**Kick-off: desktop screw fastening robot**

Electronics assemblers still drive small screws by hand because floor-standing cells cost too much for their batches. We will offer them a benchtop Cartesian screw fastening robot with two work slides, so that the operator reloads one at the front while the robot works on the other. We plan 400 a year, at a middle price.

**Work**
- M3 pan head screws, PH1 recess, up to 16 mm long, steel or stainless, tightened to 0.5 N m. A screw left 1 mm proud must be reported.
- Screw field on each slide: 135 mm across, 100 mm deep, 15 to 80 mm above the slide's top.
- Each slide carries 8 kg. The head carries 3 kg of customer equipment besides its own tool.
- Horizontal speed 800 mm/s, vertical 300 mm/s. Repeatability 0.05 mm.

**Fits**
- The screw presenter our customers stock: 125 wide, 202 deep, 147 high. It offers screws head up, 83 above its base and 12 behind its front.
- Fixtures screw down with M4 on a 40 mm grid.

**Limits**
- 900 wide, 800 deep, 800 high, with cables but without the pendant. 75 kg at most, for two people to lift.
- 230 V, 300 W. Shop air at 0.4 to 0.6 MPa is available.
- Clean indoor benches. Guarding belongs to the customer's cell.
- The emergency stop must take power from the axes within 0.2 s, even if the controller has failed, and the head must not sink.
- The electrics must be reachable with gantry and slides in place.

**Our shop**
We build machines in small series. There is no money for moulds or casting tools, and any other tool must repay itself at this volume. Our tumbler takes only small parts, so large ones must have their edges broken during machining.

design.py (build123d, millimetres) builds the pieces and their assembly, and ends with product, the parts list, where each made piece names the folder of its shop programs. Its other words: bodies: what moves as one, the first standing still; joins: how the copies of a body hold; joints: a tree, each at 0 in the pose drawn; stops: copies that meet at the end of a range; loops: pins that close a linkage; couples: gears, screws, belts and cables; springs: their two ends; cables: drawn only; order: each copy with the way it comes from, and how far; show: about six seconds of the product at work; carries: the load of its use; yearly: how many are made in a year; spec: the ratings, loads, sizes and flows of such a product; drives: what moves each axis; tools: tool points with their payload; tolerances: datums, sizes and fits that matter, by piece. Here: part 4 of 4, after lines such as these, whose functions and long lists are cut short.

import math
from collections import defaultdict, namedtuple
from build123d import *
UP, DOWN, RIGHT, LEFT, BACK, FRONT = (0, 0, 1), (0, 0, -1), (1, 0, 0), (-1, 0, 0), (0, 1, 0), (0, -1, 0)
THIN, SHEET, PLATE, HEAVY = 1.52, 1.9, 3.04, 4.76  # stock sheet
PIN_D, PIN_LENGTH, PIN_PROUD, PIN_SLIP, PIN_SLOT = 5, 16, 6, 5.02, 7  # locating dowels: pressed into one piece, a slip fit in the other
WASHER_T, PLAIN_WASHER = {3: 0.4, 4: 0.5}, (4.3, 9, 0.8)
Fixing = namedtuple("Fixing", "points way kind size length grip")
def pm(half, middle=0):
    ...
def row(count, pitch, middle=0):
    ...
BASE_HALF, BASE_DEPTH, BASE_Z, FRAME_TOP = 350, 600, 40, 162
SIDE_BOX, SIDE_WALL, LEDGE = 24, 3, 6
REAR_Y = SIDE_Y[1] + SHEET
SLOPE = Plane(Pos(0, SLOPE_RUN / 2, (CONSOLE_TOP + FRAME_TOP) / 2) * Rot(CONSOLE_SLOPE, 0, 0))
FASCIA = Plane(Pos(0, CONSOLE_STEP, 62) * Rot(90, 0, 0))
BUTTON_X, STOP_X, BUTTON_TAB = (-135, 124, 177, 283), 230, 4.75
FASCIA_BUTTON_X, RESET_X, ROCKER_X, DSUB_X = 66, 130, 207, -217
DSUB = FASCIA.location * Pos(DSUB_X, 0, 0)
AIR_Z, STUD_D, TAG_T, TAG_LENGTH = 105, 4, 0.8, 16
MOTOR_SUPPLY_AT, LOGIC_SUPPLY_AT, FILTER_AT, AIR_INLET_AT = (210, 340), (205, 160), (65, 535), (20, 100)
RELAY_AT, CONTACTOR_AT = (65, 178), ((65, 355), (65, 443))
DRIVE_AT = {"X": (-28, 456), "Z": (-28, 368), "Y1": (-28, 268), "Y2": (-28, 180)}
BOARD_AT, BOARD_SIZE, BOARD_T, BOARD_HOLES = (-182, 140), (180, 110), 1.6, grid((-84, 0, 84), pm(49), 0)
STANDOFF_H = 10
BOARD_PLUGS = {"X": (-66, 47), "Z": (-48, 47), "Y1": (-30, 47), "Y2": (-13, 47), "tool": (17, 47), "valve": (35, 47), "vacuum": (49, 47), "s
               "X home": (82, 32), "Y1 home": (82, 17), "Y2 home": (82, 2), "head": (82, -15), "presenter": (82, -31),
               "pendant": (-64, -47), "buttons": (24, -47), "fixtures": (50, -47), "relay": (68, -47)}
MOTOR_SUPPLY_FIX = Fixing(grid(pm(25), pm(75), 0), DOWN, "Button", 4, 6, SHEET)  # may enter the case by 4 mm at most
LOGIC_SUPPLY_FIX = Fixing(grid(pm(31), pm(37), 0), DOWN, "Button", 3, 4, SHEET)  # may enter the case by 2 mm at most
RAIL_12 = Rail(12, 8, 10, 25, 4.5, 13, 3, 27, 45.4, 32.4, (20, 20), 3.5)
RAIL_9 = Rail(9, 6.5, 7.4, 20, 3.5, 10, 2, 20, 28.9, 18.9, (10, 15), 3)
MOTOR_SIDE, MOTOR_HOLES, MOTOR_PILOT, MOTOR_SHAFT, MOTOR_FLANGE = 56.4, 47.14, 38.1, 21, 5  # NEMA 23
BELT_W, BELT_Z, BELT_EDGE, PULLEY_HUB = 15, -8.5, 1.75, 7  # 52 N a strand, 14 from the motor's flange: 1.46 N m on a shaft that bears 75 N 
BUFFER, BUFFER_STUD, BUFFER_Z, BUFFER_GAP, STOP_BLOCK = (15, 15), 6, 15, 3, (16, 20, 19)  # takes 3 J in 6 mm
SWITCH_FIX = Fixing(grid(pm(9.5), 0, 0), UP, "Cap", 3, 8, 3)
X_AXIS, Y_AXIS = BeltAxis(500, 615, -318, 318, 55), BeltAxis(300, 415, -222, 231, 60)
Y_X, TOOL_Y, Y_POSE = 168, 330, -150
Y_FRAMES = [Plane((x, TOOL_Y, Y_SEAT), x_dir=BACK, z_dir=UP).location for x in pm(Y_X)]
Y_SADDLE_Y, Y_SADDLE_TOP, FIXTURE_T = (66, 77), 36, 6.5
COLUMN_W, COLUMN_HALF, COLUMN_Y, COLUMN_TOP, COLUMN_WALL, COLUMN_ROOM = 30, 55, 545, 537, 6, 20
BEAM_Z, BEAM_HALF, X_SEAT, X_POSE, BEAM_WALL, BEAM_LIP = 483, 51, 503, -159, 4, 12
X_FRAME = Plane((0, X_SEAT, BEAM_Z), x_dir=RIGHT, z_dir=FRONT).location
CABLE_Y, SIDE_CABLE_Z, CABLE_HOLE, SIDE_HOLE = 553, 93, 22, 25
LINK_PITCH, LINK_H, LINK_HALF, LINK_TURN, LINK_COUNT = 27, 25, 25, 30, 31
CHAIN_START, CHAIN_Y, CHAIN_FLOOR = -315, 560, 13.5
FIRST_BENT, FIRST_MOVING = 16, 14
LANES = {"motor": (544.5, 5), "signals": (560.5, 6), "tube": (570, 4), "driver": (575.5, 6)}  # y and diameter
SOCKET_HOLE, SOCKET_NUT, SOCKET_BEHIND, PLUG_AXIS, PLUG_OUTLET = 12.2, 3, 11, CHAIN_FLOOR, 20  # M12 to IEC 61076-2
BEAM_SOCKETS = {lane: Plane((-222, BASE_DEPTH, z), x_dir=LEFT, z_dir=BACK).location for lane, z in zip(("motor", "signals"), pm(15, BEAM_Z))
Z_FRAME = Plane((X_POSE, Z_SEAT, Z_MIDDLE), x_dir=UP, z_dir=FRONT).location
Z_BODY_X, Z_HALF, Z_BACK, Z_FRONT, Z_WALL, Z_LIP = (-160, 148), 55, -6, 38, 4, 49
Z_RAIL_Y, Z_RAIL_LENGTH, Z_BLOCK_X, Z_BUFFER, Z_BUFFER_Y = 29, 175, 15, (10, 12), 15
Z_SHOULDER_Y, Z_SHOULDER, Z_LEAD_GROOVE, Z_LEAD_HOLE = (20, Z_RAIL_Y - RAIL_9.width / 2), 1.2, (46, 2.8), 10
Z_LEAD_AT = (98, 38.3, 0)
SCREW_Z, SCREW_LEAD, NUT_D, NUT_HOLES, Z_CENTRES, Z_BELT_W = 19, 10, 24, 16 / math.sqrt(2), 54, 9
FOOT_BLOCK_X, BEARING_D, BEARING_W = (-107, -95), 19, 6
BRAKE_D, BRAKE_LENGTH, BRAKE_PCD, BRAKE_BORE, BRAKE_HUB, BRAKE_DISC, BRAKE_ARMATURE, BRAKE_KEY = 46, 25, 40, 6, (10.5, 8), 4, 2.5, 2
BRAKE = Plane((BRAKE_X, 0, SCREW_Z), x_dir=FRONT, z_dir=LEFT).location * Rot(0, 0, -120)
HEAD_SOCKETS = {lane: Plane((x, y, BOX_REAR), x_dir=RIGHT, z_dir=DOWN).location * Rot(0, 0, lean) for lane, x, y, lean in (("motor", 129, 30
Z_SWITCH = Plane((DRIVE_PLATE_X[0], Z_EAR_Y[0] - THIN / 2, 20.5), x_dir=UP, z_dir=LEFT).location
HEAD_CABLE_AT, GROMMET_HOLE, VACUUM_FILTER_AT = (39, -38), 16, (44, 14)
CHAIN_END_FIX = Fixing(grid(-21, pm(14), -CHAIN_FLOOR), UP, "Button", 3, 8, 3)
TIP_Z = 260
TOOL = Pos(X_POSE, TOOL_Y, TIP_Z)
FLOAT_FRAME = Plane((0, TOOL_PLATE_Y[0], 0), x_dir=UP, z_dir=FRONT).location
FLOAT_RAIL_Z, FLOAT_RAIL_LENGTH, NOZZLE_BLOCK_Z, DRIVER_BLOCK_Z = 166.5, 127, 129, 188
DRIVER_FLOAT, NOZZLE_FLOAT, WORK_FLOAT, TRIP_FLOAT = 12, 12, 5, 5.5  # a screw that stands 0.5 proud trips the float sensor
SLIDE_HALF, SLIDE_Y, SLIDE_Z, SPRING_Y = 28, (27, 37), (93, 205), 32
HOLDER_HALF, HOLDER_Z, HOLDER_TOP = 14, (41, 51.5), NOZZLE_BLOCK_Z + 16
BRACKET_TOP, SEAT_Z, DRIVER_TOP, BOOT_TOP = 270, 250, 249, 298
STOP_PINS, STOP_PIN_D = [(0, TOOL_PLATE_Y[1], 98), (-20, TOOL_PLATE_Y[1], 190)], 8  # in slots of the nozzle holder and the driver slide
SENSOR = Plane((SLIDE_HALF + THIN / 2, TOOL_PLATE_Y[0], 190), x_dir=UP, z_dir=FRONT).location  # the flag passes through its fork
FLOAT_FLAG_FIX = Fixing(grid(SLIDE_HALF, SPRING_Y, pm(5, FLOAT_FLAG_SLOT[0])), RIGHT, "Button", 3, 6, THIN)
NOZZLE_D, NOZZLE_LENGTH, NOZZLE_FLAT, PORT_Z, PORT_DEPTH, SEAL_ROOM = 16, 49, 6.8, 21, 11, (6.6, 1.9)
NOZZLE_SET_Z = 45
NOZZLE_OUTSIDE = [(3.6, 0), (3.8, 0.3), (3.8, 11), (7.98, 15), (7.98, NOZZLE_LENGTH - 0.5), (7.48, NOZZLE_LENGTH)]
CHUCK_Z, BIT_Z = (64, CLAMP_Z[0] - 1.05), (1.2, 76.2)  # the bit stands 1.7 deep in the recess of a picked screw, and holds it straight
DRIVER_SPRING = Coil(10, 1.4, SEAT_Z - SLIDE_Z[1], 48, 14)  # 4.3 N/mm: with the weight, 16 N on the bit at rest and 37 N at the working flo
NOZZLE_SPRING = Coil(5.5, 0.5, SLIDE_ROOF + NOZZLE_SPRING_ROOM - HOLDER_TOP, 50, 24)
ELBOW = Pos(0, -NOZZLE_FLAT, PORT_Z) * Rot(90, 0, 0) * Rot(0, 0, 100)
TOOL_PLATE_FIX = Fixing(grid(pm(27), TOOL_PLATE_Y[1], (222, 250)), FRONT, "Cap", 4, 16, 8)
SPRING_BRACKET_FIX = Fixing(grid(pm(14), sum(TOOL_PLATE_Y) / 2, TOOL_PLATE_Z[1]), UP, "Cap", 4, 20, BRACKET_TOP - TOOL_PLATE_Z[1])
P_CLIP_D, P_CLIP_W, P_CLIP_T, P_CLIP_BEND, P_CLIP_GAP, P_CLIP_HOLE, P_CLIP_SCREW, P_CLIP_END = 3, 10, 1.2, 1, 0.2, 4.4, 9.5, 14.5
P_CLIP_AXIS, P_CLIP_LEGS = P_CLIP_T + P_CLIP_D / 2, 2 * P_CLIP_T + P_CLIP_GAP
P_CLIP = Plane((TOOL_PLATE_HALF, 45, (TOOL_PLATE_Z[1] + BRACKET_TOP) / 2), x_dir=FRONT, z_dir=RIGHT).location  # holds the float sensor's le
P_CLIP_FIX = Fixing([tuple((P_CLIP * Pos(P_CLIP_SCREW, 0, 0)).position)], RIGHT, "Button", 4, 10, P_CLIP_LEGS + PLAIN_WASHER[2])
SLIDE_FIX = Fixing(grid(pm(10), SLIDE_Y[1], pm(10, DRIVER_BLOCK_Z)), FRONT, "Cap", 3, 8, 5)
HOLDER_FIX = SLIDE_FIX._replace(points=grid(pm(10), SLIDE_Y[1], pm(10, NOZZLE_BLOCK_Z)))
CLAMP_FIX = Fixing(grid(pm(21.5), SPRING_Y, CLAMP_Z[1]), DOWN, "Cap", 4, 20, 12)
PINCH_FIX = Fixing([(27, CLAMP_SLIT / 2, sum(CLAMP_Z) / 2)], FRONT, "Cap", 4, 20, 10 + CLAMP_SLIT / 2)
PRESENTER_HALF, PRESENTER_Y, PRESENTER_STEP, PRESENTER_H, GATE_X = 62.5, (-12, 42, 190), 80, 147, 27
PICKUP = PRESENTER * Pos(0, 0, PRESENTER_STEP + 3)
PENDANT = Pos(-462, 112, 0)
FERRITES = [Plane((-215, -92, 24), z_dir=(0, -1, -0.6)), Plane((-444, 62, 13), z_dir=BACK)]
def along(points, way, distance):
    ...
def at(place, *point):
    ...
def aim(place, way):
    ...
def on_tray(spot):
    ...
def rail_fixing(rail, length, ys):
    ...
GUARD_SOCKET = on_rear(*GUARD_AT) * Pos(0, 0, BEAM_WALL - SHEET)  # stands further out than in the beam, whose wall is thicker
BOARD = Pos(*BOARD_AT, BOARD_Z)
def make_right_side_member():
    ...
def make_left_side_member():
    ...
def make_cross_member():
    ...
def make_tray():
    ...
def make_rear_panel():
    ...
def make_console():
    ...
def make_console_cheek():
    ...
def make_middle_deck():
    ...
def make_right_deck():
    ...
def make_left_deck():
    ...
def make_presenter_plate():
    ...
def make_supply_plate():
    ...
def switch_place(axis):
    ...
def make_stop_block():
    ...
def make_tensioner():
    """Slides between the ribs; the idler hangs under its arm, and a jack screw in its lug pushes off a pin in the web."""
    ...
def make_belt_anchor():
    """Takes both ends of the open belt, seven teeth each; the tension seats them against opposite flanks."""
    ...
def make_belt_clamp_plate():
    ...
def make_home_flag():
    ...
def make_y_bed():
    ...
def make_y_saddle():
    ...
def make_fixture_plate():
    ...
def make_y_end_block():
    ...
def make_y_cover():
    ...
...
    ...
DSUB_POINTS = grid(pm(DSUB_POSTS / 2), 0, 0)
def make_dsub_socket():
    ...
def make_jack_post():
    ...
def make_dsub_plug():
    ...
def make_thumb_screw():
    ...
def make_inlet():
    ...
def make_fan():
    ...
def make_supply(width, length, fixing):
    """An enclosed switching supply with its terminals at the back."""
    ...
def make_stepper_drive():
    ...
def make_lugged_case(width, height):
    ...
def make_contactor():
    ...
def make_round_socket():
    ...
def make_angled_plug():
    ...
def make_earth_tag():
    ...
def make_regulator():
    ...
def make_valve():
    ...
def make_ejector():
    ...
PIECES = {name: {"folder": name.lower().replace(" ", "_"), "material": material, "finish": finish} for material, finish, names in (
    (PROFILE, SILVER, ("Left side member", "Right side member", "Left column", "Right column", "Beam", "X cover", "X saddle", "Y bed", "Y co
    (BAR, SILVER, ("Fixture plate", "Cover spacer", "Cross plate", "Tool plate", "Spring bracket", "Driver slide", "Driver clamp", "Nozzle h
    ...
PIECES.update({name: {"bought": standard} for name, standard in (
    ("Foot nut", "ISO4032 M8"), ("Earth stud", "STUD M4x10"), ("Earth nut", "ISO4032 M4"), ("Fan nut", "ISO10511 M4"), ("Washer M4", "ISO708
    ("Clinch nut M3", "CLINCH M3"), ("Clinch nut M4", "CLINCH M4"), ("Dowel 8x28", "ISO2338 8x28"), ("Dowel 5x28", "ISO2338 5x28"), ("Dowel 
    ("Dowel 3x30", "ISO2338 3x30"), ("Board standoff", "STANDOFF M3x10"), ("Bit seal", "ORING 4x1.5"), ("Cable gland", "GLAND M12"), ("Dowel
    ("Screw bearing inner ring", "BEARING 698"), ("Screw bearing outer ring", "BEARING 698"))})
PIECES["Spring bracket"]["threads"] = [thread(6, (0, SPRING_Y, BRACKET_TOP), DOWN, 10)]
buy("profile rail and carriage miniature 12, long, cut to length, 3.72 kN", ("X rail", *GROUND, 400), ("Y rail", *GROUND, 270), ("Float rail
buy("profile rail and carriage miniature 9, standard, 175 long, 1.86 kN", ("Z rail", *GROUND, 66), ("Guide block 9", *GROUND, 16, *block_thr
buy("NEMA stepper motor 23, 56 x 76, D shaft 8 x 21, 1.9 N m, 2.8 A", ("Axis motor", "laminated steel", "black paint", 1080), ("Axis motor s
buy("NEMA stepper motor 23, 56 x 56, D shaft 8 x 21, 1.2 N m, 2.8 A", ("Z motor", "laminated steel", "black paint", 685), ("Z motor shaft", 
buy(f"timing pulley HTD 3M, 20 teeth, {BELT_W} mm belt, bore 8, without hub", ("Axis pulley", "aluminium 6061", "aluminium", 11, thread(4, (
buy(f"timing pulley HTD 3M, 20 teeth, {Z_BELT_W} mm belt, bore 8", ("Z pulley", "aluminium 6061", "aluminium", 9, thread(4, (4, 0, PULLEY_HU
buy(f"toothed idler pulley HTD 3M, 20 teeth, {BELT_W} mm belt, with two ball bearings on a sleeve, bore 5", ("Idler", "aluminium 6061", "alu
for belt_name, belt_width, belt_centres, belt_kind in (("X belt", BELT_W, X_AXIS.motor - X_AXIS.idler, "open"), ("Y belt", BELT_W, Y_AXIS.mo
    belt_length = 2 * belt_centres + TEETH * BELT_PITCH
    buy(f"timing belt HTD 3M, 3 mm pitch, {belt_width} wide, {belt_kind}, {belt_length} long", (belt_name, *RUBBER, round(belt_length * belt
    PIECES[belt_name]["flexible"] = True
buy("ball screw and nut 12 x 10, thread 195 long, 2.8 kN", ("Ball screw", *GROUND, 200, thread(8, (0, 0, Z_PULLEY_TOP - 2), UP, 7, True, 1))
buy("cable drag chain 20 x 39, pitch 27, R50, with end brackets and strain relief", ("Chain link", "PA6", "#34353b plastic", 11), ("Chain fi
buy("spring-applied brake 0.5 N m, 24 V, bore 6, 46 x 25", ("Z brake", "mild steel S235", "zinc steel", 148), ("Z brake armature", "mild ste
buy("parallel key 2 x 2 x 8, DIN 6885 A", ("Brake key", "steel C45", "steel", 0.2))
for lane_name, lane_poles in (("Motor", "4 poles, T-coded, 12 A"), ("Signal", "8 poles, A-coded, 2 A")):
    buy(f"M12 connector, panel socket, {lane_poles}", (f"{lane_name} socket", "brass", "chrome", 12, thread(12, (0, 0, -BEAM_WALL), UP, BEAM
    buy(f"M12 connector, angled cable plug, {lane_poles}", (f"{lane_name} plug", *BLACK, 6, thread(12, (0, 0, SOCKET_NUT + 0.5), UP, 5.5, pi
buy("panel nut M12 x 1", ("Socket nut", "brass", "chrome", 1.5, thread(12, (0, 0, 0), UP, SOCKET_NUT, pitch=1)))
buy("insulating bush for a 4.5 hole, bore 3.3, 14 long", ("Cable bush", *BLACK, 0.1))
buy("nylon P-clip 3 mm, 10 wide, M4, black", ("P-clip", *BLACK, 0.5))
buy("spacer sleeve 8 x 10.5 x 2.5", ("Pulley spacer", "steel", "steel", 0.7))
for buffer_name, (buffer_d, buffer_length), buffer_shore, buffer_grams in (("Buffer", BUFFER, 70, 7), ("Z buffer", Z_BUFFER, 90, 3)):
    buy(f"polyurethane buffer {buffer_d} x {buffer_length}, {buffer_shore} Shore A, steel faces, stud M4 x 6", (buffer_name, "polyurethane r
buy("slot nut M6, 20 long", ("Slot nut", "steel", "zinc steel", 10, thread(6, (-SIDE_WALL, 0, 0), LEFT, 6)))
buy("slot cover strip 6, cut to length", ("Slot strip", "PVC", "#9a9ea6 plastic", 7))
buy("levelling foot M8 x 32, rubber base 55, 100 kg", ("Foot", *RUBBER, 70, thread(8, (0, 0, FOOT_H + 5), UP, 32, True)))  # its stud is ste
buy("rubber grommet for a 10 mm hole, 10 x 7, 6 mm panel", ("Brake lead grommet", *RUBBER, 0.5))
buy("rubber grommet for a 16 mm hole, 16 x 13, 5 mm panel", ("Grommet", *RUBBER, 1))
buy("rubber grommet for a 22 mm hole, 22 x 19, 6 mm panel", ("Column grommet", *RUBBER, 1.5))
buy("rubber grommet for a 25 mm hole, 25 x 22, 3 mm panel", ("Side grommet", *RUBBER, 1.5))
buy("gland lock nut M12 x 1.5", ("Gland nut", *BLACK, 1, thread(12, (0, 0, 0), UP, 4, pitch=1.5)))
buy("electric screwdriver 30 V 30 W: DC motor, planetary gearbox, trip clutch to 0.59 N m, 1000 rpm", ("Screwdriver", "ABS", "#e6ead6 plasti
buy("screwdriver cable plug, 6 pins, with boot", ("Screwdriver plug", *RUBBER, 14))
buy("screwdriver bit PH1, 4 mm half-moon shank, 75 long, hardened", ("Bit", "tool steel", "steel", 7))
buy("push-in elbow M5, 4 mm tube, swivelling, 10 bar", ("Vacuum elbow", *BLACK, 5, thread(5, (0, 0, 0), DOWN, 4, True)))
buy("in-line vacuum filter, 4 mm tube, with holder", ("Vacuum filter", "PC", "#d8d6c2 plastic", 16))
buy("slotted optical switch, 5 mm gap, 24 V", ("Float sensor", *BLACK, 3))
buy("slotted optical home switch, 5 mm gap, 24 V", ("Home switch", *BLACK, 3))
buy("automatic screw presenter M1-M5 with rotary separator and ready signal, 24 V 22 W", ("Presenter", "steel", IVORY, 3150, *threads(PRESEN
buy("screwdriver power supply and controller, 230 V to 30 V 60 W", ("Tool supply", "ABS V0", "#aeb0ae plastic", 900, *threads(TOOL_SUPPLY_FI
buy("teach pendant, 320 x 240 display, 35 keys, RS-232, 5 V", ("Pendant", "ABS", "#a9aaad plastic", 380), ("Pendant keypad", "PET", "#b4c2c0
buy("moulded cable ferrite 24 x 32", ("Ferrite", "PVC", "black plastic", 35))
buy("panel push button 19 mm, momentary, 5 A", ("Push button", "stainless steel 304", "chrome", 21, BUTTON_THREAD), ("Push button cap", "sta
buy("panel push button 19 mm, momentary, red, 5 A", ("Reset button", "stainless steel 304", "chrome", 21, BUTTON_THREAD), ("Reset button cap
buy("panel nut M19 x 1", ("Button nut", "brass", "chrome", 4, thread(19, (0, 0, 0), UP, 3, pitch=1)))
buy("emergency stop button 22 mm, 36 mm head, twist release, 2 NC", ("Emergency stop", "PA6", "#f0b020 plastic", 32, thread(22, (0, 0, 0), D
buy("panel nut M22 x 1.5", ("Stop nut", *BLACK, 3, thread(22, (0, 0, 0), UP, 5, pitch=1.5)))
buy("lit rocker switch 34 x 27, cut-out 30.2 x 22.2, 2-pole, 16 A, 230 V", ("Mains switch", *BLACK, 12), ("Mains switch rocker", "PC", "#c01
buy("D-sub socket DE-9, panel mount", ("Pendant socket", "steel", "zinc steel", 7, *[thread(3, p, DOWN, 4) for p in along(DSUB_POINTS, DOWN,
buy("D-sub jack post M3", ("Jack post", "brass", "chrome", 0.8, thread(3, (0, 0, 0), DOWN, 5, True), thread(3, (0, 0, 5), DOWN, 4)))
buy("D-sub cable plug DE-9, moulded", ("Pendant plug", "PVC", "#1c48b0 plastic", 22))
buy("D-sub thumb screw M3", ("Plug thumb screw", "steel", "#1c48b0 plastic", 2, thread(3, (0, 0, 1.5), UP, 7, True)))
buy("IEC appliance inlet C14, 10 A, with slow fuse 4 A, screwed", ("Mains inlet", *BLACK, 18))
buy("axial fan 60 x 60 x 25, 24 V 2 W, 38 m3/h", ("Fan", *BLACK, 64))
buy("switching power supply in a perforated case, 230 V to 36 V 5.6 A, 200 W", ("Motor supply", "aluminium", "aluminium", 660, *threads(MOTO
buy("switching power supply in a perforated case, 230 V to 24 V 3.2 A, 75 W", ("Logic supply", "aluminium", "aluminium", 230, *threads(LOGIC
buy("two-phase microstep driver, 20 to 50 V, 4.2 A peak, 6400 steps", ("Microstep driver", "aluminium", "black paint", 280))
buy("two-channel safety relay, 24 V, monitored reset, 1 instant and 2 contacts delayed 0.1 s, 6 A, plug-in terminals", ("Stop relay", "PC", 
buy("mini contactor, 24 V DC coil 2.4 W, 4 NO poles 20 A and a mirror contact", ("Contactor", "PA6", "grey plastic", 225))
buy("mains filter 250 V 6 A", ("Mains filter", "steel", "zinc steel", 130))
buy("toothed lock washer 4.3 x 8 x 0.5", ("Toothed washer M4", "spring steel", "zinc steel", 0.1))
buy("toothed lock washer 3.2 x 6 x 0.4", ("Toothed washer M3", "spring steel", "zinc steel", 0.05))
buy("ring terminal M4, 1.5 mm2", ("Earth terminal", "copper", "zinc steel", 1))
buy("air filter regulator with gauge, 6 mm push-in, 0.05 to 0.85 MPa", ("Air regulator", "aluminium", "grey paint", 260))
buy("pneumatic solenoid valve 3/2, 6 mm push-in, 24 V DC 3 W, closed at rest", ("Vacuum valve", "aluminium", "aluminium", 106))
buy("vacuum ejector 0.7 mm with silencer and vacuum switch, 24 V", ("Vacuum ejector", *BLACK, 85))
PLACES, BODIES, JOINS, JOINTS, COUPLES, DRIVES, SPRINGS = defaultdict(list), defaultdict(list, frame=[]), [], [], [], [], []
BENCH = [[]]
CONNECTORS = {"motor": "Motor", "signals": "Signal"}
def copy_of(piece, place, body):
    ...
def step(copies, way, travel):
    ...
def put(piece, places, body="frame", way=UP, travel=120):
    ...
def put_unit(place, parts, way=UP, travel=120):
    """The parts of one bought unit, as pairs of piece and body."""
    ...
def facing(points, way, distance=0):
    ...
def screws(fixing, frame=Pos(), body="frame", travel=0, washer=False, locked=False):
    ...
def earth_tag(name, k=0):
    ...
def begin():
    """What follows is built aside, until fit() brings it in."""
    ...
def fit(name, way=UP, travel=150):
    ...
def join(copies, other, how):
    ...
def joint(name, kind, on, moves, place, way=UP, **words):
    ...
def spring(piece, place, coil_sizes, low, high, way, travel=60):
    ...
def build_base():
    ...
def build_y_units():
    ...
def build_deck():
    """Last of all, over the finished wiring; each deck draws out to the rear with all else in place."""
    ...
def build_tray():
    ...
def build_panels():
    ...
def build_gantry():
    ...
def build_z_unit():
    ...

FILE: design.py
def build_tool():
    begin()
    plate, = put("Tool plate", TOOL, "Z slide")
    pins = put("Dowel 8x28", [TOOL * place for place in facing(STOP_PINS, FRONT)], "Z slide", FRONT)
    join(pins, plate, "press")
    put("Float rail", TOOL * FLOAT_RAIL, "Z slide", FRONT)
    screws(rail_fixing(RAIL_12, FLOAT_RAIL_LENGTH, 0), TOOL * FLOAT_RAIL, "Z slide")
    put("Guide block 12", TOOL * FLOAT_FRAME * Pos(NOZZLE_BLOCK_Z, 0, 0), "nozzle", travel=200)
    put("Guide block 12", TOOL * FLOAT_FRAME * Pos(DRIVER_BLOCK_Z, 0, 0), "driver", travel=140)
    put("Float sensor", TOOL * SENSOR, "Z slide", FRONT)
    screws(SWITCH_FIX, TOOL * SENSOR, "Z slide")
    begin()
    slide, = put("Driver slide", TOOL, "driver")
    join(put("Dowel 5x28", TOOL * Pos(0, SPRING_Y, SLIDE_Z[1] - 8), "driver"), slide, "press")
    put("Float flag", TOOL, "driver", RIGHT)
    screws(FLOAT_FLAG_FIX, TOOL, "driver")
    begin()
    holder, = put("Nozzle holder", TOOL, "nozzle")
    join(put("Dowel 3x30", TOOL * Pos(0, SPRING_Y, HOLDER_TOP - 8), "nozzle"), holder, "press")
    spring("Nozzle spring", TOOL * Pos(0, SPRING_Y, HOLDER_TOP), NOZZLE_SPRING, "nozzle", "driver", UP)
    fit("nozzle holder", DOWN)
    fit("floating slides", FRONT)
    screws(SLIDE_FIX, TOOL, "driver")
    screws(HOLDER_FIX, TOOL, "nozzle")
    put("Driver clamp", TOOL, "driver", FRONT)
    screws(CLAMP_FIX, TOOL, "driver")
    spring("Driver spring", TOOL * Pos(0, SPRING_Y, SLIDE_Z[1]), DRIVER_SPRING, "driver", "Z slide", UP, 80)
    put("Spring seat", TOOL * Pos(0, SPRING_Y, SEAT_Z), "Z slide")
    put("Spring bracket", TOOL, "Z slide")
    screws(SPRING_BRACKET_FIX, TOOL, "Z slide")
    screws(Fixing([(0, SPRING_Y, SEAT_Z + 4)], UP, "Set", 6, 25, 25), TOOL, "Z slide")
    put("Lock nut M6", TOOL * Pos(0, SPRING_Y, BRACKET_TOP), "Z slide")
    put("P-clip", TOOL * P_CLIP, "Z slide", RIGHT)
    put("Washer M4", TOOL * P_CLIP * Pos(P_CLIP_SCREW, 0, P_CLIP_LEGS), "Z slide", RIGHT)
    screws(P_CLIP_FIX, TOOL, "Z slide")
    fit("floating mount", FRONT)
    screws(TOOL_PLATE_FIX, TOOL, "Z slide")
    case, _, spindle = put_unit(TOOL, (("Screwdriver", "driver"), ("Torque ring", "driver"), ("Screwdriver spindle", "spindle")), UP, 240)
    screws(PINCH_FIX, TOOL, "driver")
    join(["Driver clamp-1"], case, "clamp")
    put("Screwdriver plug", TOOL, "driver")
    join(put("Bit", TOOL, "spindle", DOWN, 45), spindle, "snap")  # a ball latch that the chuck's sleeve frees
    begin()
    put("Nozzle", TOOL, "nozzle")
    put("Bit seal", TOOL * Pos(0, 0, NOZZLE_LENGTH - SEAL_ROOM[1] + 0.75), "nozzle")
    put("Vacuum elbow", TOOL * ELBOW, "nozzle", FRONT)
    fit("nozzle", DOWN, 50)
    screws(Fixing([(NOZZLE_OUTSIDE[3][0], 0, NOZZLE_SET_Z)], RIGHT, "Set", 4, 5, 5), TOOL, "nozzle", locked=True)
    joint("driver float", "slide", "Z slide", "driver", TOOL * Pos(0, SLIDE_Y[1], DRIVER_BLOCK_Z), range=[0, DRIVER_FLOAT])
    joint("nozzle float", "slide", "Z slide", "nozzle", TOOL * Pos(0, SLIDE_Y[1], NOZZLE_BLOCK_Z), range=[0, NOZZLE_FLOAT])
    joint("spindle", "hinge", "driver", "spindle", TOOL * Pos(0, 0, CHUCK_Z[1]), DOWN)
    DRIVES.append({"joint": "spindle", "by": [case, spindle], "rated": 0.25, "peak": 0.59, "speed": 6000})
    return [{"joint": name, "at": end, "between": [piece, pin]} for name, travel, piece, pin in (("nozzle float", NOZZLE_FLOAT, holder, pins[0]), ("driver float", DRIVER_FLOAT, slide, pins[1])) for end in (0, travel)]


def link_body(k):
    return "frame" if k < FIRST_MOVING else f"chain link {k}"


def build_chain():
    for lane, name in CONNECTORS.items():
        put(f"{name} plug", BEAM_SOCKETS[lane], way=BACK, travel=30)
        put(f"{name} plug", Z_FRAME * HEAD_SOCKETS[lane], "head", BACK, 30)
    last, = put("Chain fixed end link", CHAIN_ENDS[0])
    screws(CHAIN_END_FIX, CHAIN_ENDS[0])
    put("Chain moving end link", CHAIN_ENDS[1], "head")
    screws(CHAIN_END_FIX, CHAIN_ENDS[1], "head")
    for k, bend in list(enumerate(chain_bends()))[1:-1]:
        link = copy_of("Chain link", LINKS[k], link_body(k))
        if k < FIRST_MOVING:
            join(step([link], RIGHT, 30), last, "snap")
        else:
            BENCH[-1].append({"put": [link], "in_place": "opened"})  # its cheeks are spread over its neighbour's pins
            joint(f"chain {k}", "hinge", link_body(k - 1), link_body(k), LINKS[k], FRONT, range=[-bend - 2, LINK_TURN - bend + 2], limp=True)
        last = link


def build_pendant():
    put("Pendant plug", DSUB, way=FRONT)
    put("Plug thumb screw", [DSUB * Pos(p) for p in DSUB_POINTS], way=FRONT)
    put_unit(PENDANT, (("Pendant", "frame"), ("Pendant keypad", "frame")))
    put("Ferrite", [plane.location for plane in FERRITES])


build_base()
build_tray()
build_y_units()
build_panels()
build_gantry()
build_z_unit()
STOPS = build_tool()
build_chain()
build_deck()
build_pendant()


# ---- Cables and tubes

def lead(d, points, body="frame"):
    """Points and directions along a line through these corners, each rounded to a little over three diameters."""
    points = [Vector(p) for p in points]
    ways = [(b - a).normalized() for a, b in zip(points, points[1:])]
    marks = [(points[0], ways[0])]
    for corner, before, after in zip(points[1:], ways, ways[1:]):
        reach = 3.4 * d * math.tan(math.radians(before.get_angle(after)) / 2)
        marks += [(corner - before * reach, before), (corner + after * reach, after)] if reach > 0.5 else [(corner, after)]
    return [[body, [round(v, 2) for v in p], [round(v, 3) for v in way]] for p, way in marks + [(points[-1], ways[-1])]]


def cable(d, colour, *parts):
    return {"d": d, "finish": colour if " " in colour else f"{colour} rubber", "through": [mark for part in parts for mark in part]}


def loom(start, end, z):
    """Corners from a terminal up to the loom's height, and square across the tray to above the end."""
    square = abs(start[0] - end[0]) > 42 and abs(start[1] - end[1]) > 42
    return [start, (*start[:2], z), *[(start[0], end[1], z)] * square, (*end[:2], z)]


def wire(d, colour, start, end, z):
    return cable(d, colour, lead(d, loom(start, end, z) + [end]))


def twin(start, end, z):
    """Plus and minus, side by side."""
    return [wire(2.5, colour, *along([start, end], (1, 1, 0), shift), z + shift) for colour, shift in zip(("red", "black"), pm(1.4))]


def wire_out(d, colour, start, *corners_after):
    return cable(d, colour, lead(d, loom(start, corners_after[0], corners_after[0][2]) + list(corners_after[1:])))


def board_plug(name, shift=0):
    return at(BOARD, BOARD_PLUGS[name][0] + shift, BOARD_PLUGS[name][1], BOARD_T)


def drive_plug(axis, name):
    return at(on_tray(DRIVE_AT[axis]), {"signal": -30, "motor": 18, "power": 40}[name], -35, 22)


def terminal(spot, x, y, z):
    return at(on_tray(spot), x, y, z)


def switch_wires(colour, start, plane, x, z, depth=37, y=0):
    """Both leads of a contact on the console."""
    return [wire_out(1.5, colour, *along([start], BACK, side), (x + side * BUTTON_TAB - 6, 85, z + side), *[at(plane.location, x + side * BUTTON_TAB, y, -depth - out) for out in (9, 0)]) for side in (-1, 1)]


def up_the_column(start, y, layer):
    """Corners from the tray through the left side member and column into the beam."""
    low, aside, x = SIDE_CABLE_Z + layer, y - CABLE_Y, layer - BASE_HALF - COLUMN_WALL - COLUMN_ROOM / 2
    return loom(start, (aside - 290, aside + 470, low), low) + [(aside - 290, y, low), (x, y, low), (x, y, BEAM_Z - layer)]


def earth_wire(start, corners_between, end):
    return cable(2.5, "#58a030 rubber", lead(2.5, [start, *corners_between, end]))


def tag_end(name, k=0):
    return at(earth_tag(name, k), 0, TAG_LENGTH, 2)


def through_chain(lane, before, turn_x, *on_head):
    """From these corners along its lane in the chain to the head, where it turns at turn_x."""
    y, d = LANES[lane]
    links = [[link_body(k), list(at(LINKS[k], LINK_PITCH / 2, y - CHAIN_Y, 0)), list(aim(LINKS[k], RIGHT))] for k in range(FIRST_MOVING - 1, LINK_COUNT - 1)]
    return lead(d, [*before, (CHAIN_START + 5, y, LOW_RUN)]) + links + lead(d, [(CHAIN_EXIT, y, HIGH_RUN), (turn_x, y, HIGH_RUN), *on_head], "head")


def through_ferrite(plane):
    return [["frame", list(at(plane.location, 0, 0, z)), list(plane.z_dir)] for z in pm(23)]


def to_beam_socket(lane, start, y):
    socket = BEAM_SOCKETS[lane]
    return cable(5, "black", lead(5, up_the_column(start, y, HEAD_LAYER) + [(-300, y, BEAM_Z - HEAD_LAYER), (socket.position.X, y, socket.position.Z), behind(socket)]))


def chain_lead(lane, rise_x, turn_x, *corners_on_head):
    """Plugged at both ends, so that it is changed without opening a cover."""
    (y, d), start, end = LANES[lane], outlet(BEAM_SOCKETS[lane]), outlet(Z_FRAME * HEAD_SOCKETS[lane])
    return cable(d, "black", through_chain(lane, [start, (rise_x, *start[1:]), (rise_x, start[1], LOW_RUN - 8), (rise_x, y, LOW_RUN)], turn_x, *corners_on_head, end))


def outlet(socket, beyond=0):
    return at(socket, PLUG_OUTLET + beyond, 0, PLUG_AXIS)


def behind(socket, x=0, y=0):
    return at(socket, x, y, -SOCKET_BEHIND)


def pole(contactor, number, side):
    """Poles 0 to 3 carry 36 V, the presenter's 24 V, and both mains cores of the tool supply; 4 is the coil with the mirror contact."""
    return terminal(CONTACTOR_AT[contactor], row(5, 8.5)[number], side * 22, 36)


LOW_RUN, HIGH_RUN, CHAIN_EXIT = LINKS[0].position.Z, LINKS[-1].position.Z, LINKS[-1].position.X - 15
HEAD_LAYER, X_LAYER = -6, 0
MOTOR_SOCKET, SIGNAL_SOCKET = (Z_FRAME * place for place in HEAD_SOCKETS.values())
RELAY = [terminal(RELAY_AT, x, y, 40) for y in (-20, 20) for x in row(4, 9)]
MOTOR_SUPPLY = [terminal(MOTOR_SUPPLY_AT, x, 99, 18) for x in row(9, 9.5)]
LOGIC_SUPPLY = [terminal(LOGIC_SUPPLY_AT, x, 41, 18) for x in row(5, 9.5)]
FILTER_IN, FILTER_OUT = (terminal(FILTER_AT, 0, y, 30) for y in (22, -22))
INLET_TABS, TUBE = REAR_Y - 32, "#e4e4e0 plastic"

# Mains 230 V, 300 W: inlet with slow 4 A fuse > mains switch > filter > motor supply and logic supply, and through both contactors the tool supply.
# Earth goes to a stud of its own on the tray; from two more studs, wires bond both side members, console, rear panel, beam and the tool supply's plate.
# 36 V 5.6 A: motor supply > both contactors > four microstep drivers (4.2 A peak) > X, Y1, Y2 and Z motors (2.8 A, 4 x 0.75 mm2; Z through column and chain).
# 24 V 3.2 A (2.1 A drawn): logic supply > fan; > both contactors > presenter; > controller board > vacuum valve, sensors and stop relay > contactor coils.
# Z brake, 24 V 0.3 A: board > a delayed contact of the stop relay > the head's signal cable > the board's brake output, which is off whenever the drivers are set free.
# 5 V 0.5 A, from the board: controller, driver inputs, pendant.
# 30 V 2 A: tool supply > screwdriver, through the chain. Start and torque-reached signals run between the tool supply and the board.
# Board inputs: four home switches, float sensor, vacuum switch, screw ready, torque reached, five buttons and the stop relay's instant contact.
# Each of the emergency stop's two contacts has a channel of the stop relay, in series with a contact of the guard's switch; their leads are joined in pairs at the relay.
# On its instant contact the controller brakes the axes (0.07 s from 800 mm/s with 9 kg);
# after 0.1 s both contactors and the Z brake drop out, whatever the controller does. The red button resets the relay, unless a mirror contact shows a welded pole.
# Leads to the console and the rear panel end in plugs or push-on tabs, and are cut 250 longer than drawn so that a panel can be laid down
CABLES = [
    cable(5, "black", lead(5, [(263, INLET_TABS, 93), (263, 110, 93), (ROCKER_X + 10, 85, 67.5), at(FASCIA.location, ROCKER_X + 10, 5.5, -26)])),
    wire_out(5, "black", FILTER_IN, (128, 520, 104), (128, 150, 104), (ROCKER_X, 85, 67.5), at(FASCIA.location, ROCKER_X, 5.5, -26)),
    earth_wire((270, INLET_TABS, 97), [(270, 552, 97), (265, 552, 50.4)], tag_end("inlet")),
    earth_wire(tag_end("bonding"), [(228, 556, 50.4), (228, 572, 64), (228, 595.5, 64)], tag_end("rear")),
    earth_wire(tag_end("bonding", 1), [(305, 490, 51.2)], tag_end("frame")),
    earth_wire(tag_end("bonding", 2), [(228, 460, 52), (280, 460, 54), (280, 420, 63), (280, 38, 63), (280, 38, 42.5)], tag_end("console")),
    earth_wire(tag_end("left bonding", 1), [(-305, 440, 51.2)], tag_end("left frame")),
    earth_wire(tag_end("left bonding", 2), [(-228, 480, 52), (-273.6, 560, 103.6), (-273.6, 650, 103.6), (-365, 625, 190), (-365, 605.5, 265)], tag_end("supply plate")),
    earth_wire(tag_end("left bonding"), up_the_column((-228, 410, 50.4), 550, 5) + [(-340, 550, BEAM_Z - 5), (-340, 570, 438.5)], tag_end("beam")),
    wire_out(4, "black", FILTER_OUT, (248, 513, 103), (248, 439, 103), MOTOR_SUPPLY[8]), wire(4, "black", MOTOR_SUPPLY[7], LOGIC_SUPPLY[4], 98),
    wire_out(4, "black", MOTOR_SUPPLY[6], (229, 322, 104), (pole(0, 3, -1)[0], 322, 104), pole(0, 3, -1)),
    wire(2.5, "red", MOTOR_SUPPLY[4], pole(0, 0, -1), 96), wire(2.5, "red", LOGIC_SUPPLY[2], pole(0, 1, -1), 99),
    *[wire(d, colour, pole(0, number, 1), pole(1, number, -1), 102) for number, d, colour in ((0, 2.5, "red"), (1, 2.5, "red"), (3, 4, "black"))],
    *[wire_out(2.5, "red", pole(1, 0, 1), (x, pole(1, 0, 1)[1], 98 + 3 * k), (x, y, 98 + 3 * k), (x, y, z)) for k, (x, y, z) in enumerate(drive_plug(axis, "power") for axis in DRIVE_AT)],
    *[wire(2.5, "black", MOTOR_SUPPLY[k], *along([drive_plug(axis, "power")], LEFT, 5), 93 if k else 110) for k, axis in enumerate(DRIVE_AT)],
    *[wire_out(3, "grey", RELAY[6 + k], (94 + 4 * k, 230, 108), (94 + 4 * k, y - 22, 108), (x, y, 108), (x, y, z)) for k in (0, 1) for x, y, z in [pole(k, 4, -1)]],
    *twin(LOGIC_SUPPLY[0], board_plug("supply"), 100),
    *[wire_out(1.5, colour, *along([LOGIC_SUPPLY[1]], RIGHT, shift), (31, 505, 90 + shift), (31, REAR_Y - SHEET - 25, 90 + shift)) for colour, shift in zip(("red", "black"), pm(1.4))],
    *[wire(4, "grey", board_plug(axis), drive_plug(axis, "signal"), 87 + 4 * (k % 2)) for k, axis in enumerate(DRIVE_AT)],
    wire(3, "grey", RELAY[0], board_plug("relay"), 104),
    wire_out(3, "grey", RELAY[4], (36, 235, 102), (36, 285, 84), (36, 515, 84), (0, 560, 84), behind(GUARD_SOCKET)),
    *[core for k, y in enumerate(pm(4)) for core in switch_wires("yellow", RELAY[2 + k], SLOPE, STOP_X, 100 + 4 * k, 42, y)], *switch_wires("white", RELAY[1], FASCIA, RESET_X, 96),
    *[core for k, x in enumerate(BUTTON_X) for core in switch_wires("white", board_plug("buttons", 2.5 * k - 5), SLOPE, x, 92 - 4 * k)],
    *switch_wires("white", board_plug("buttons", 5), FASCIA, FASCIA_BUTTON_X, 76),
    wire_out(4, "grey", board_plug("pendant"), (DSUB_X, 66, 80), (DSUB_X, 44, 62), at(DSUB, 0, 0, -12)),
    *[wire_out(5, "black", drive_plug(f"Y{k}", "motor"), (x, 462, 92 + 6 * k), (x, 500, 69), at(frame, Y_AXIS.motor - MOTOR_SIDE / 2 - 6, 0, -84)) for k, x, frame in zip((1, 2), pm(Y_X), Y_FRAMES)],
    *[wire(3, "grey", board_plug(f"Y{k} home"), at(frame * switch_place(Y_AXIS), 0, 0, 0), 95) for k, frame in enumerate(Y_FRAMES, 1)],
    *[wire_out(3, "black", start, (x + 30, 510, 99), (x, 555, 135), (x, 640, 135), (x + 45, 640, 185), (x + 45, TOOL_Y + PRESENTER_Y[2], 185)) for start, x in zip((board_plug("presenter"), pole(1, 1, 1)), pm(1.5, -30))],
    wire_out(3, "black", board_plug("valve"), (-30, 520, 105), (-30, 645, 105), (-65, 645, 105), (-65, REAR_Y + 22, 105)),
    wire_out(3, "black", board_plug("vacuum"), (-30, 510, 96), (-30, 555, 75), (-30, 655, 75), (-195, 655, 75), (-195, REAR_Y + 25, 75)),
    wire_out(4, "black", board_plug("tool"), (-275.8, 515, 105.8), (-275.8, 650, 105.8), (-295, 630, 145), (-295, 630, 179)),
    wire_out(6, "black", pole(1, 3, 1), (-250, 470, 108), (-250, 510, 102), (-250, 560, 70), (-250, 655, 70), (-275, 660, 12), (-352, 670, 30), (-392, 680, 100), (-362, 690, 195), (-335, 690, 235), (-335, 649, 235)),
    cable(5, "black", lead(5, up_the_column(drive_plug("X", "motor"), 555.5, X_LAYER) + [(200, 555.5, BEAM_Z - X_LAYER), (255, 587, BEAM_Z), at(X_FRAME, X_AXIS.motor - MOTOR_SIDE / 2 - 6, 0, -84)])),
    cable(3, "grey", lead(3, up_the_column(board_plug("X home"), 549, 1) + [(-288, 549, BEAM_Z - 1), (-288, 528, BEAM_Z), at(X_FRAME * switch_place(X_AXIS), 0, 0, 0)])),
    to_beam_socket("motor", drive_plug("Z", "motor"), 550), to_beam_socket("signals", board_plug("head"), 556),
    chain_lead("motor", -346, -163), chain_lead("signals", -340, -171, outlet(SIGNAL_SOCKET, 12)),
    cable(5, "black", lead(5, [behind(MOTOR_SOCKET), (-195, 495, 619), (-195, 495, 590), (-190.5, 495, 572), (-190.5, 495, 560)], "head")),
    cable(3, "black", lead(3, [behind(SIGNAL_SOCKET, 3), (-200, 506, 592), (-200, 506, 627), (-180, 466, 627), (-199.7, 439.5, 627), at(Z_FRAME * Z_SWITCH, 0, 0, 0)], "head")),
    cable(3, "black", lead(3, [behind(SIGNAL_SOCKET, -3), (-203, 500, 588), *[at(Z_FRAME, *p) for p in (
        (99.7, Z_LEAD_AT[1], -20), (99.7, Z_LEAD_AT[1], 10), (82, 42, Z_LEAD_GROOVE[1]), (72, *Z_LEAD_GROOVE), (-110, *Z_LEAD_GROOVE), (-126, 39, Z_LEAD_GROOVE[1]), (-130, 36, 30))], at(Z_FRAME * BRAKE, 0, -BRAKE_D / 2, 12)], "head")),
    # The leads of float sensor and screwdriver bow out ahead of the head, so that both are still slack with Z on its lower buffer
    cable(3, "black", lead(3, [behind(SIGNAL_SOCKET, 0, -3), (-201, 500, 591), (-201, 500, 652), (-160, 480, 654), (-150, 435, 661)], "head"),
          [["Z slide", list(point), list(DOWN)] for point in (at(TOOL, 33, -5, 345), *[at(TOOL * P_CLIP, 0, y, P_CLIP_AXIS) for y in pm(8)])],
          [["Z slide", list(at(TOOL * SENSOR, x, y, 5)), list(way)] for x, y, way in ((10, -17, DOWN), (0, -6.5, LEFT))]),
    cable(6, "black", through_chain("driver", [(-312, 625, 388), (-312, 625, 500), (-333, 618, 540), (-333, LANES["driver"][0], LOW_RUN)], -186, (-178, 525, 656), (-160, 440, 666)),
          [["driver", list(at(TOOL, *point)), list(DOWN)] for point in ((24, -33, 355), (0, 0, BOOT_TOP), (0, 0, DRIVER_TOP))]),
    cable(6, "#2878c8 plastic", lead(6, [(118, 630, AIR_Z), (92, 630, AIR_Z), (92, 630, 52), (-100, 610, 52), (-100, 610, 79.5)])),
    cable(6, "#2878c8 plastic", lead(6, [(-134, 610, AIR_Z), (-161, 610, AIR_Z)])),
    cable(4, TUBE, through_chain("tube", [(-195, 610, 127), (-195, 610, 152), (-260, 662, 160), (-362, 662, 160), (-362, 662, 440), (-378, 650, 520), (-372, 620, 562), (-352, 585, 566), (-332, LANES["tube"][0], LOW_RUN)],
                                 -185, (-196, 530, 667), at(VACUUM_FILTER, 0, 45, 26), at(VACUUM_FILTER, 0, 24, 26))),
    cable(4, TUBE, [["head", list(at(VACUUM_FILTER, 0, -24, 26)), list(FRONT)], ["head", [-200, 402, 695], [0.4, -0.2, 1]], ["head", [-163, 397, 719], list(RIGHT)], ["head", [-110, 385, 645], [0.1, -0.3, -1]],
                    ["nozzle", [-128, 322, 470], [-0.05, -0.2, -1]], ["nozzle", [-148, 301, 345], [-0.15, 0, -1]], ["nozzle", list(at(TOOL * ELBOW, 18.5, 0, 12)), list(aim(ELBOW, LEFT))]]),
    cable(6, "black", [["frame", list(at(DSUB, 0, 0, 50)), list(FRONT)]], through_ferrite(FERRITES[0]), [["frame", [-330, -190, 3], list(LEFT)]], through_ferrite(FERRITES[1]),
          [["frame", list(at(PENDANT, 18, -12, 13)), list(BACK)]]),
]



def head_to(start, end, **others):
    """Moves of X, one for every link that rolls through the chain's bend."""
    count = math.ceil(abs(end - start) / (2 * LINK_PITCH))
    moves = []
    for n in range(1, count + 1):
        x = start + (end - start) * n / count
        bends = {f"chain {k}": now - drawn for k, (now, drawn) in enumerate(zip(chain_bends(x), chain_bends())) if FIRST_MOVING <= k < LINK_COUNT - 3 and k != FIRST_BENT + 4}
        moves.append({"move": {"X": x, **bends, **{name: a + (b - a) * n / count for name, (a, b) in others.items()}}, "seconds": 0.2, "steady": True})
    return moves


def pick(turns):
    """The nozzle lands on the separator, and the bit turns until it drops into the recess."""
    return [{"move": {"Z": round(PICKUP.position.Z - TIP_Z - 1.95, 1), "nozzle float": 2, "driver float": 2 - BIT_SEATED}, "seconds": 0.3}, {"move": {"spindle": 360 * turns}, "seconds": 0.15},
            {"move": {"Z": 10, "nozzle float": 0, "driver float": 0}, "seconds": 0.3}]


def fasten(turns):
    return [{"move": {"Z": -60 + WORK_FLOAT}, "seconds": 0.4}, {"move": {"Z": -60, "spindle": 360 * turns, "nozzle float": WORK_FLOAT + BIT_SEATED, "driver float": WORK_FLOAT}, "seconds": 0.5},
            {"move": {"Z": 10, "nozzle float": 0, "driver float": 0}, "seconds": 0.4}]


BIT_SEATED = 0.6  # how much further the nozzle floats than the driver, with the bit at the bottom of the recess
SHOW = [*head_to(0, -X_POSE, Y2=(0, 170)), *pick(0.5), *head_to(-X_POSE, -2 * X_POSE), *fasten(4), *head_to(-2 * X_POSE, -X_POSE, Y1=(0, 170), Y2=(170, 0)), *pick(4.5),
        *head_to(-X_POSE, 0), *fasten(8), {"move": {"Z": 0, "Y1": 0}, "seconds": 0.5}]


def copies(piece, shape):
    return [place * shape for place in PLACES[piece]]


if __name__ == "__main__":
    assembly = Compound(children=[
        *copies("Left side member", make_left_side_member()),  # Left side member
        *copies("Cross member", make_cross_member()),  # Cross member
        *copies("Right side member", make_right_side_member()),  # Right side member
        *copies("Cap screw M5x35", make_screw("Cap", 5, 35)),  # Cap screw M5x35
        *copies("Button screw M4x12", make_screw("Button", 4, 12)),  # Button screw M4x12
        *copies("Toothed washer M4", make_ring(4.3, 8, WASHER_T[4])),  # Toothed washer M4
        *copies("Earth terminal", make_earth_tag()),  # Earth terminal
        *copies("Earth nut", make_nut(4, 7, 3.2)),  # Earth nut
        *copies("Side grommet", make_grommet(SIDE_HOLE, SIDE_WALL)),  # Side grommet
        *copies("Foot", make_foot()),  # Foot
        *copies("Foot nut", make_nut(8, 13, 6.8)),  # Foot nut
        *copies("Slot nut", make_slot_nut()),  # Slot nut
        *copies("Slot strip", make_slot_strip()),  # Slot strip
        *copies("Y bed", make_y_bed()),  # Y bed
        *copies("Y rail", make_rail(RAIL_12, Y_AXIS.rail)),  # Y rail
        *copies("Cap screw M3x8", make_screw("Cap", 3, 8)),  # Cap screw M3x8
        *copies("Guide block 12", make_rail_block(RAIL_12)),  # Guide block 12
        *copies("Stop block", make_stop_block()),  # Stop block

        *copies("Buffer", make_buffer(*BUFFER)),  # Buffer
        *copies("Button screw M4x25", make_screw("Button", 4, 25)),  # Button screw M4x25
        *copies("Home switch", make_home_switch()),  # Home switch
        *copies("Axis motor", make_motor(76)),  # Axis motor
        *copies("Axis motor shaft", make_motor_shaft()),  # Axis motor shaft
        *copies("Axis pulley", make_axis_pulley()),  # Axis pulley
        *copies("Set screw M4x4, thread lock", make_screw("Set", 4, 4)),  # Set screw M4x4, thread lock
        *copies("Set screw M4x5, thread lock", make_screw("Set", 4, 5)),  # Set screw M4x5, thread lock
        *copies("Cap screw M4x12", make_screw("Cap", 4, 12)),  # Cap screw M4x12
        *copies("Tensioner", make_tensioner()),  # Tensioner
        *copies("Idler", make_idler()),  # Idler
        *copies("Button screw M5x30, thread lock", make_screw("Button", 5, 30)),  # Button screw M5x30, thread lock
        *copies("Cap screw M3x20, thread lock", make_screw("Cap", 3, 20)),  # Cap screw M3x20, thread lock
        *copies("Idler sleeve", make_idler_sleeve()),  # Idler sleeve
        *copies("Washer M4", make_ring(*PLAIN_WASHER)),  # Washer M4
        *copies("Dowel 5x28", make_dowel(5, 28)),  # Dowel 5x28
        *copies("Belt anchor", make_belt_anchor()),  # Belt anchor
        *copies("Home flag", make_home_flag()),  # Home flag
        *copies("Button screw M3x6", make_screw("Button", 3, 6)),  # Button screw M3x6
        *copies("Y belt", make_belt(Y_AXIS.motor - Y_AXIS.idler, BELT_W)),  # Y belt
        *copies("Belt clamp plate", make_belt_clamp_plate()),  # Belt clamp plate
        *copies("Button screw M3x8", make_screw("Button", 3, 8)),  # Button screw M3x8
        *copies("Cap screw M4x10", make_screw("Cap", 4, 10)),  # Cap screw M4x10
        *copies("Y saddle", make_y_saddle()),  # Y saddle
        *copies("Cap screw M3x12", make_screw("Cap", 3, 12)),  # Cap screw M3x12
        *copies("Dowel 5x16", make_dowel(PIN_D, PIN_LENGTH)),  # Dowel 5x16
        *copies("Y end block", make_y_end_block()),  # Y end block
        *copies("Cap screw M4x30", make_screw("Cap", 4, 30)),  # Cap screw M4x30
        *copies("Y end plate", make_y_end_plate()),  # Y end plate
        *copies("Cap screw M5x16", make_screw("Cap", 5, 16)),  # Cap screw M5x16
        *copies("Middle deck", make_middle_deck()),  # Middle deck
        *copies("Clinch nut M4", make_clinch_nut(4)),  # Clinch nut M4
        *copies("Left deck", make_left_deck()),  # Left deck
        *copies("Right deck", make_right_deck()),  # Right deck
        *copies("Countersunk screw M3x8", make_screw("Countersunk", 3, 8)),  # Countersunk screw M3x8
        *copies("Y cover", make_y_cover()),  # Y cover
        *copies("Fixture plate", make_fixture_plate()),  # Fixture plate
        *copies("Countersunk screw M4x16", make_screw("Countersunk", 4, 16)),  # Countersunk screw M4x16
        *copies("Presenter plate", make_presenter_plate()),  # Presenter plate
        *copies("Presenter", make_presenter()),  # Presenter
        *copies("Presenter separator", make_presenter_separator()),  # Presenter separator
        *copies("Presenter lid", make_presenter_lid()),  # Presenter lid
        *copies("Button screw M4x10", make_screw("Button", 4, 10)),  # Button screw M4x10
        *copies("Tray", make_tray()),  # Tray
        *copies("Board standoff", make_ring(3, 4.2, STANDOFF_H)),  # Board standoff
        *copies("Clinch nut M3", make_clinch_nut(3)),  # Clinch nut M3
        *copies("Earth stud", make_stud()),  # Earth stud
        *copies("Motor supply", make_supply(115, 215, MOTOR_SUPPLY_FIX)),  # Motor supply
        *copies("Button screw M4x6", make_screw("Button", 4, 6)),  # Button screw M4x6
        *copies("Logic supply", make_supply(97, 99, LOGIC_SUPPLY_FIX)),  # Logic supply
        *copies("Contactor", make_contactor()),  # Contactor
        *copies("Toothed washer M3", make_ring(3.2, 6, WASHER_T[3])),  # Toothed washer M3
        *copies("Button screw M3x4", make_screw("Button", 3, 4)),  # Button screw M3x4
        *copies("Stop relay", make_lugged_case(40, 40)),  # Stop relay
        *copies("Mains filter", make_lugged_case(45, 30)),  # Mains filter
        *copies("Microstep driver", make_stepper_drive()),  # Microstep driver
        *copies("Controller board", make_controller_board()),  # Controller board
        *copies("Console", make_console()),  # Console
        *copies("Console cheek", make_console_cheek()),  # Console cheek
        *copies("Push button", make_push_button()),  # Push button
        *copies("Push button cap", make_button_cap()),  # Push button cap
        *copies("Button nut", make_nut(19, 22, 3)),  # Button nut
        *copies("Reset button", make_push_button()),  # Reset button
        *copies("Reset button cap", make_button_cap()),  # Reset button cap
        *copies("Emergency stop", make_stop_button()),  # Emergency stop
        *copies("Emergency stop head", make_stop_head()),  # Emergency stop head
        *copies("Stop nut", make_nut(22, 26, 5)),  # Stop nut
        *copies("Mains switch", make_rocker_switch()),  # Mains switch
        *copies("Mains switch rocker", make_rocker()),  # Mains switch rocker
        *copies("Pendant socket", make_dsub_socket()),  # Pendant socket
        *copies("Jack post", make_jack_post()),  # Jack post
        *copies("Button screw M4x8", make_screw("Button", 4, 8)),  # Button screw M4x8
        *copies("Rear panel", make_rear_panel()),  # Rear panel
        *copies("Mains inlet", make_inlet()),  # Mains inlet
        *copies("Fan", make_fan()),  # Fan
        *copies("Fan nut", make_nylon_nut()),  # Fan nut
        *copies("Cable gland", make_gland()),  # Cable gland
        *copies("Gland nut", make_nut(12, 15, 4)),  # Gland nut
        *copies("Air regulator", make_regulator()),  # Air regulator
        *copies("Vacuum valve", make_valve()),  # Vacuum valve
        *copies("Vacuum ejector", make_ejector()),  # Vacuum ejector
        *copies("Right column", make_right_column()),  # Right column
        *copies("Cap screw M6x16", make_screw("Cap", 6, 16)),  # Cap screw M6x16
        *copies("Beam", make_beam()),  # Beam
        *copies("Motor socket", make_round_socket()),  # Motor socket
        *copies("Signal socket", make_round_socket()),  # Signal socket
        *copies("Socket nut", make_nut(12, 14, SOCKET_NUT)),  # Socket nut
        *copies("Motor plug", make_angled_plug()),  # Motor plug
        *copies("Signal plug", make_angled_plug()),  # Signal plug
        *copies("X rail", make_rail(RAIL_12, X_AXIS.rail)),  # X rail
        *copies("X belt", make_belt(X_AXIS.motor - X_AXIS.idler, BELT_W)),  # X belt
        *copies("X saddle", make_x_saddle()),  # X saddle
        *copies("Beam hatch", make_beam_hatch()),  # Beam hatch
        *copies("Button screw M5x40", make_screw("Button", 5, 40)),  # Button screw M5x40
        *copies("Left column", make_left_column()),  # Left column
        *copies("Column grommet", make_grommet(CABLE_HOLE, COLUMN_WALL)),  # Column grommet
        *copies("Column cap", make_column_cap()),  # Column cap
        *copies("Cover spacer", make_cover_spacer()),  # Cover spacer
        *copies("X cover", make_x_cover()),  # X cover
        *copies("Button screw M4x30", make_screw("Button", 4, 30)),  # Button screw M4x30
        *copies("Tool supply", make_tool_supply()),  # Tool supply
        *copies("Supply plate", make_supply_plate()),  # Supply plate
        *copies("Button screw M3x10", make_screw("Button", 3, 10)),  # Button screw M3x10
        *copies("Button screw M3x10, thread lock", make_screw("Button", 3, 10)),  # Button screw M3x10, thread lock
        *copies("Z body", make_z_body()),  # Z body
        *copies("Brake lead grommet", make_grommet(Z_LEAD_HOLE, -Z_BACK)),  # Brake lead grommet
        *copies("Z rail", make_rail(RAIL_9, Z_RAIL_LENGTH)),  # Z rail
        *copies("Guide block 9", make_rail_block(RAIL_9)),  # Guide block 9
        *copies("Z saddle", make_z_saddle()),  # Z saddle
        *copies("Ball screw", make_ball_screw()),  # Ball screw
        *copies("Ball nut", make_ball_nut()),  # Ball nut
        *copies("Cap screw M4x16", make_screw("Cap", 4, 16)),  # Cap screw M4x16
        *copies("Z drive plate", make_z_drive_plate()),  # Z drive plate
        *copies("Cable bush", make_ring(3.3, 4.55, 14)),  # Cable bush
        *copies("Screw bearing inner ring", make_ring(8, 11.5, BEARING_W)),  # Screw bearing inner ring
        *copies("Screw bearing outer ring", make_ring(11.6, BEARING_D, BEARING_W)),  # Screw bearing outer ring
        *copies("Bearing retainer", make_bearing_retainer()),  # Bearing retainer
        *copies("Z buffer", make_buffer(*Z_BUFFER)),  # Z buffer
        *copies("Z motor", make_motor(56)),  # Z motor
        *copies("Z motor shaft", make_motor_shaft()),  # Z motor shaft
        *copies("Z bearing block", make_z_bearing_block()),  # Z bearing block
        *copies("Pulley spacer", make_ring(8.1, 10.5, 2.5)),  # Pulley spacer
        *copies("Z pulley", make_z_pulley()),  # Z pulley
        *copies("Z belt", make_belt(Z_CENTRES, Z_BELT_W)),  # Z belt
        *copies("Ball screw lock nut, thread lock", make_nut(8, 13, 4)),  # Ball screw lock nut, thread lock
        *copies("Dowel 3x12", make_dowel(3, 12)),  # Dowel 3x12
        *copies("Brake plate", make_brake_plate()),  # Brake plate
        *copies("Brake key", make_brake_key()),  # Brake key
        *copies("Z brake", make_brake()),  # Z brake
        *copies("Z brake armature", make_brake_armature()),  # Z brake armature
        *copies("Z brake rotor", make_brake_rotor()),  # Z brake rotor
        *copies("Cap screw M3x35", make_screw("Cap", 3, 35)),  # Cap screw M3x35
        *copies("Cover lug", make_cover_lug()),  # Cover lug
        *copies("Button screw M3x16", make_screw("Button", 3, 16)),  # Button screw M3x16
        *copies("Z bottom plate", make_z_bottom_plate()),  # Z bottom plate
        *copies("Z cover", make_z_cover()),  # Z cover
        *copies("Countersunk screw M3x12", make_screw("Countersunk", 3, 12)),  # Countersunk screw M3x12
        *copies("Motor box", make_motor_box()),  # Motor box
        *copies("Motor box lid", make_motor_box_lid()),  # Motor box lid
        *copies("Chain bracket", make_chain_bracket()),  # Chain bracket
        *copies("Z top plate", make_z_top_plate()),  # Z top plate
        *copies("Grommet", make_grommet(GROMMET_HOLE, HEAVY)),  # Grommet
        *copies("Vacuum filter", make_vacuum_filter()),  # Vacuum filter
        *copies("Cross plate", make_cross_plate()),  # Cross plate
        *copies("Tool plate", make_tool_plate()),  # Tool plate
        *copies("Dowel 8x28", make_dowel(8, 28)),  # Dowel 8x28
        *copies("Float rail", make_rail(RAIL_12, FLOAT_RAIL_LENGTH)),  # Float rail
        *copies("Driver slide", make_driver_slide()),  # Driver slide
        *copies("Float flag", make_float_flag()),  # Float flag
        *copies("Nozzle holder", make_nozzle_holder()),  # Nozzle holder
        *copies("Dowel 3x30", make_dowel(3, 30)),  # Dowel 3x30
        *copies("Nozzle spring", make_nozzle_spring()),  # Nozzle spring
        *copies("Driver clamp", make_driver_clamp()),  # Driver clamp
        *copies("Cap screw M4x20", make_screw("Cap", 4, 20)),  # Cap screw M4x20
        *copies("Driver spring", make_driver_spring()),  # Driver spring
        *copies("Spring seat", make_spring_seat()),  # Spring seat
        *copies("Spring bracket", make_spring_bracket()),  # Spring bracket
        *copies("Set screw M6x25", make_screw("Set", 6, 25)),  # Set screw M6x25
        *copies("Lock nut M6", make_nut(6, 10, 3)),  # Lock nut M6
        *copies("P-clip", make_p_clip()),  # P-clip
        *copies("Float sensor", make_home_switch()),  # Float sensor
        *copies("Screwdriver", make_screwdriver()),  # Screwdriver
        *copies("Torque ring", make_torque_ring()),  # Torque ring
        *copies("Screwdriver spindle", make_chuck()),  # Screwdriver spindle
        *copies("Screwdriver plug", make_driver_plug()),  # Screwdriver plug
        *copies("Bit", make_bit()),  # Bit
        *copies("Nozzle", make_nozzle()),  # Nozzle
        *copies("Bit seal", make_o_ring()),  # Bit seal
        *copies("Vacuum elbow", make_elbow()),  # Vacuum elbow
        *copies("Chain fixed end link", make_chain_end(True)),  # Chain fixed end link
        *copies("Chain moving end link", make_chain_end(False)),  # Chain moving end link
        *copies("Chain link", make_chain_link()),  # Chain link
        *copies("Pendant plug", make_dsub_plug()),  # Pendant plug
        *copies("Plug thumb screw", make_thumb_screw()),  # Plug thumb screw
        *copies("Pendant", make_pendant()),  # Pendant
        *copies("Pendant keypad", make_pendant_keypad()),  # Pendant keypad
        *copies("Ferrite", make_ferrite()),  # Ferrite
    ])

product = {
    "name": "Desktop screw fastening robot, Cartesian gantry with two slides",
    "yearly": 400,
    "pieces": PIECES,
    "bodies": BODIES,
    "joins": JOINS,
    "joints": JOINTS,
    "stops": STOPS,  # the driven slides' ranges are the controller's; their buffers stand 3 mm further out
    "loops": [{"between": [link_body(LINK_COUNT - 2), "head"], "at": list(LINKS[-1].position), "axis": list(FRONT)}],
    "couples": COUPLES,
    "drives": DRIVES,
    "springs": SPRINGS,
    "tools": [{"on": "Nozzle-1", "at": list(TOOL.position), "payload_kg": 3},  # the Z slide's rating, taken at the nozzle
              *[{"on": f"Fixture plate-{k}", "at": list(at(frame, Y_POSE, 0, Y_SADDLE_TOP + FIXTURE_T)), "payload_kg": 8} for k, frame in enumerate(Y_FRAMES, 1)]],
    "carries": [{"on": [f"Fixture plate-{k}"], "newtons": 120} for k in (1, 2)],
    "cables": CABLES,
    "order": BENCH[0],
    "show": SHOW,
    "tolerances": {"together": [["Z body", "Z drive plate"], ["Z body", "Z bearing block"]]},
    "spec": {"grams": 65000, "volts": 230, "watts": 300,
             "flows": [{"of": "air", "bar": 0.7, "in": list(at(TOOL, 0, 0, 1)), "out": list(at(TOOL * ELBOW, 17, 0, 12))}]},  # 0.7 bar below the room's pressure
}
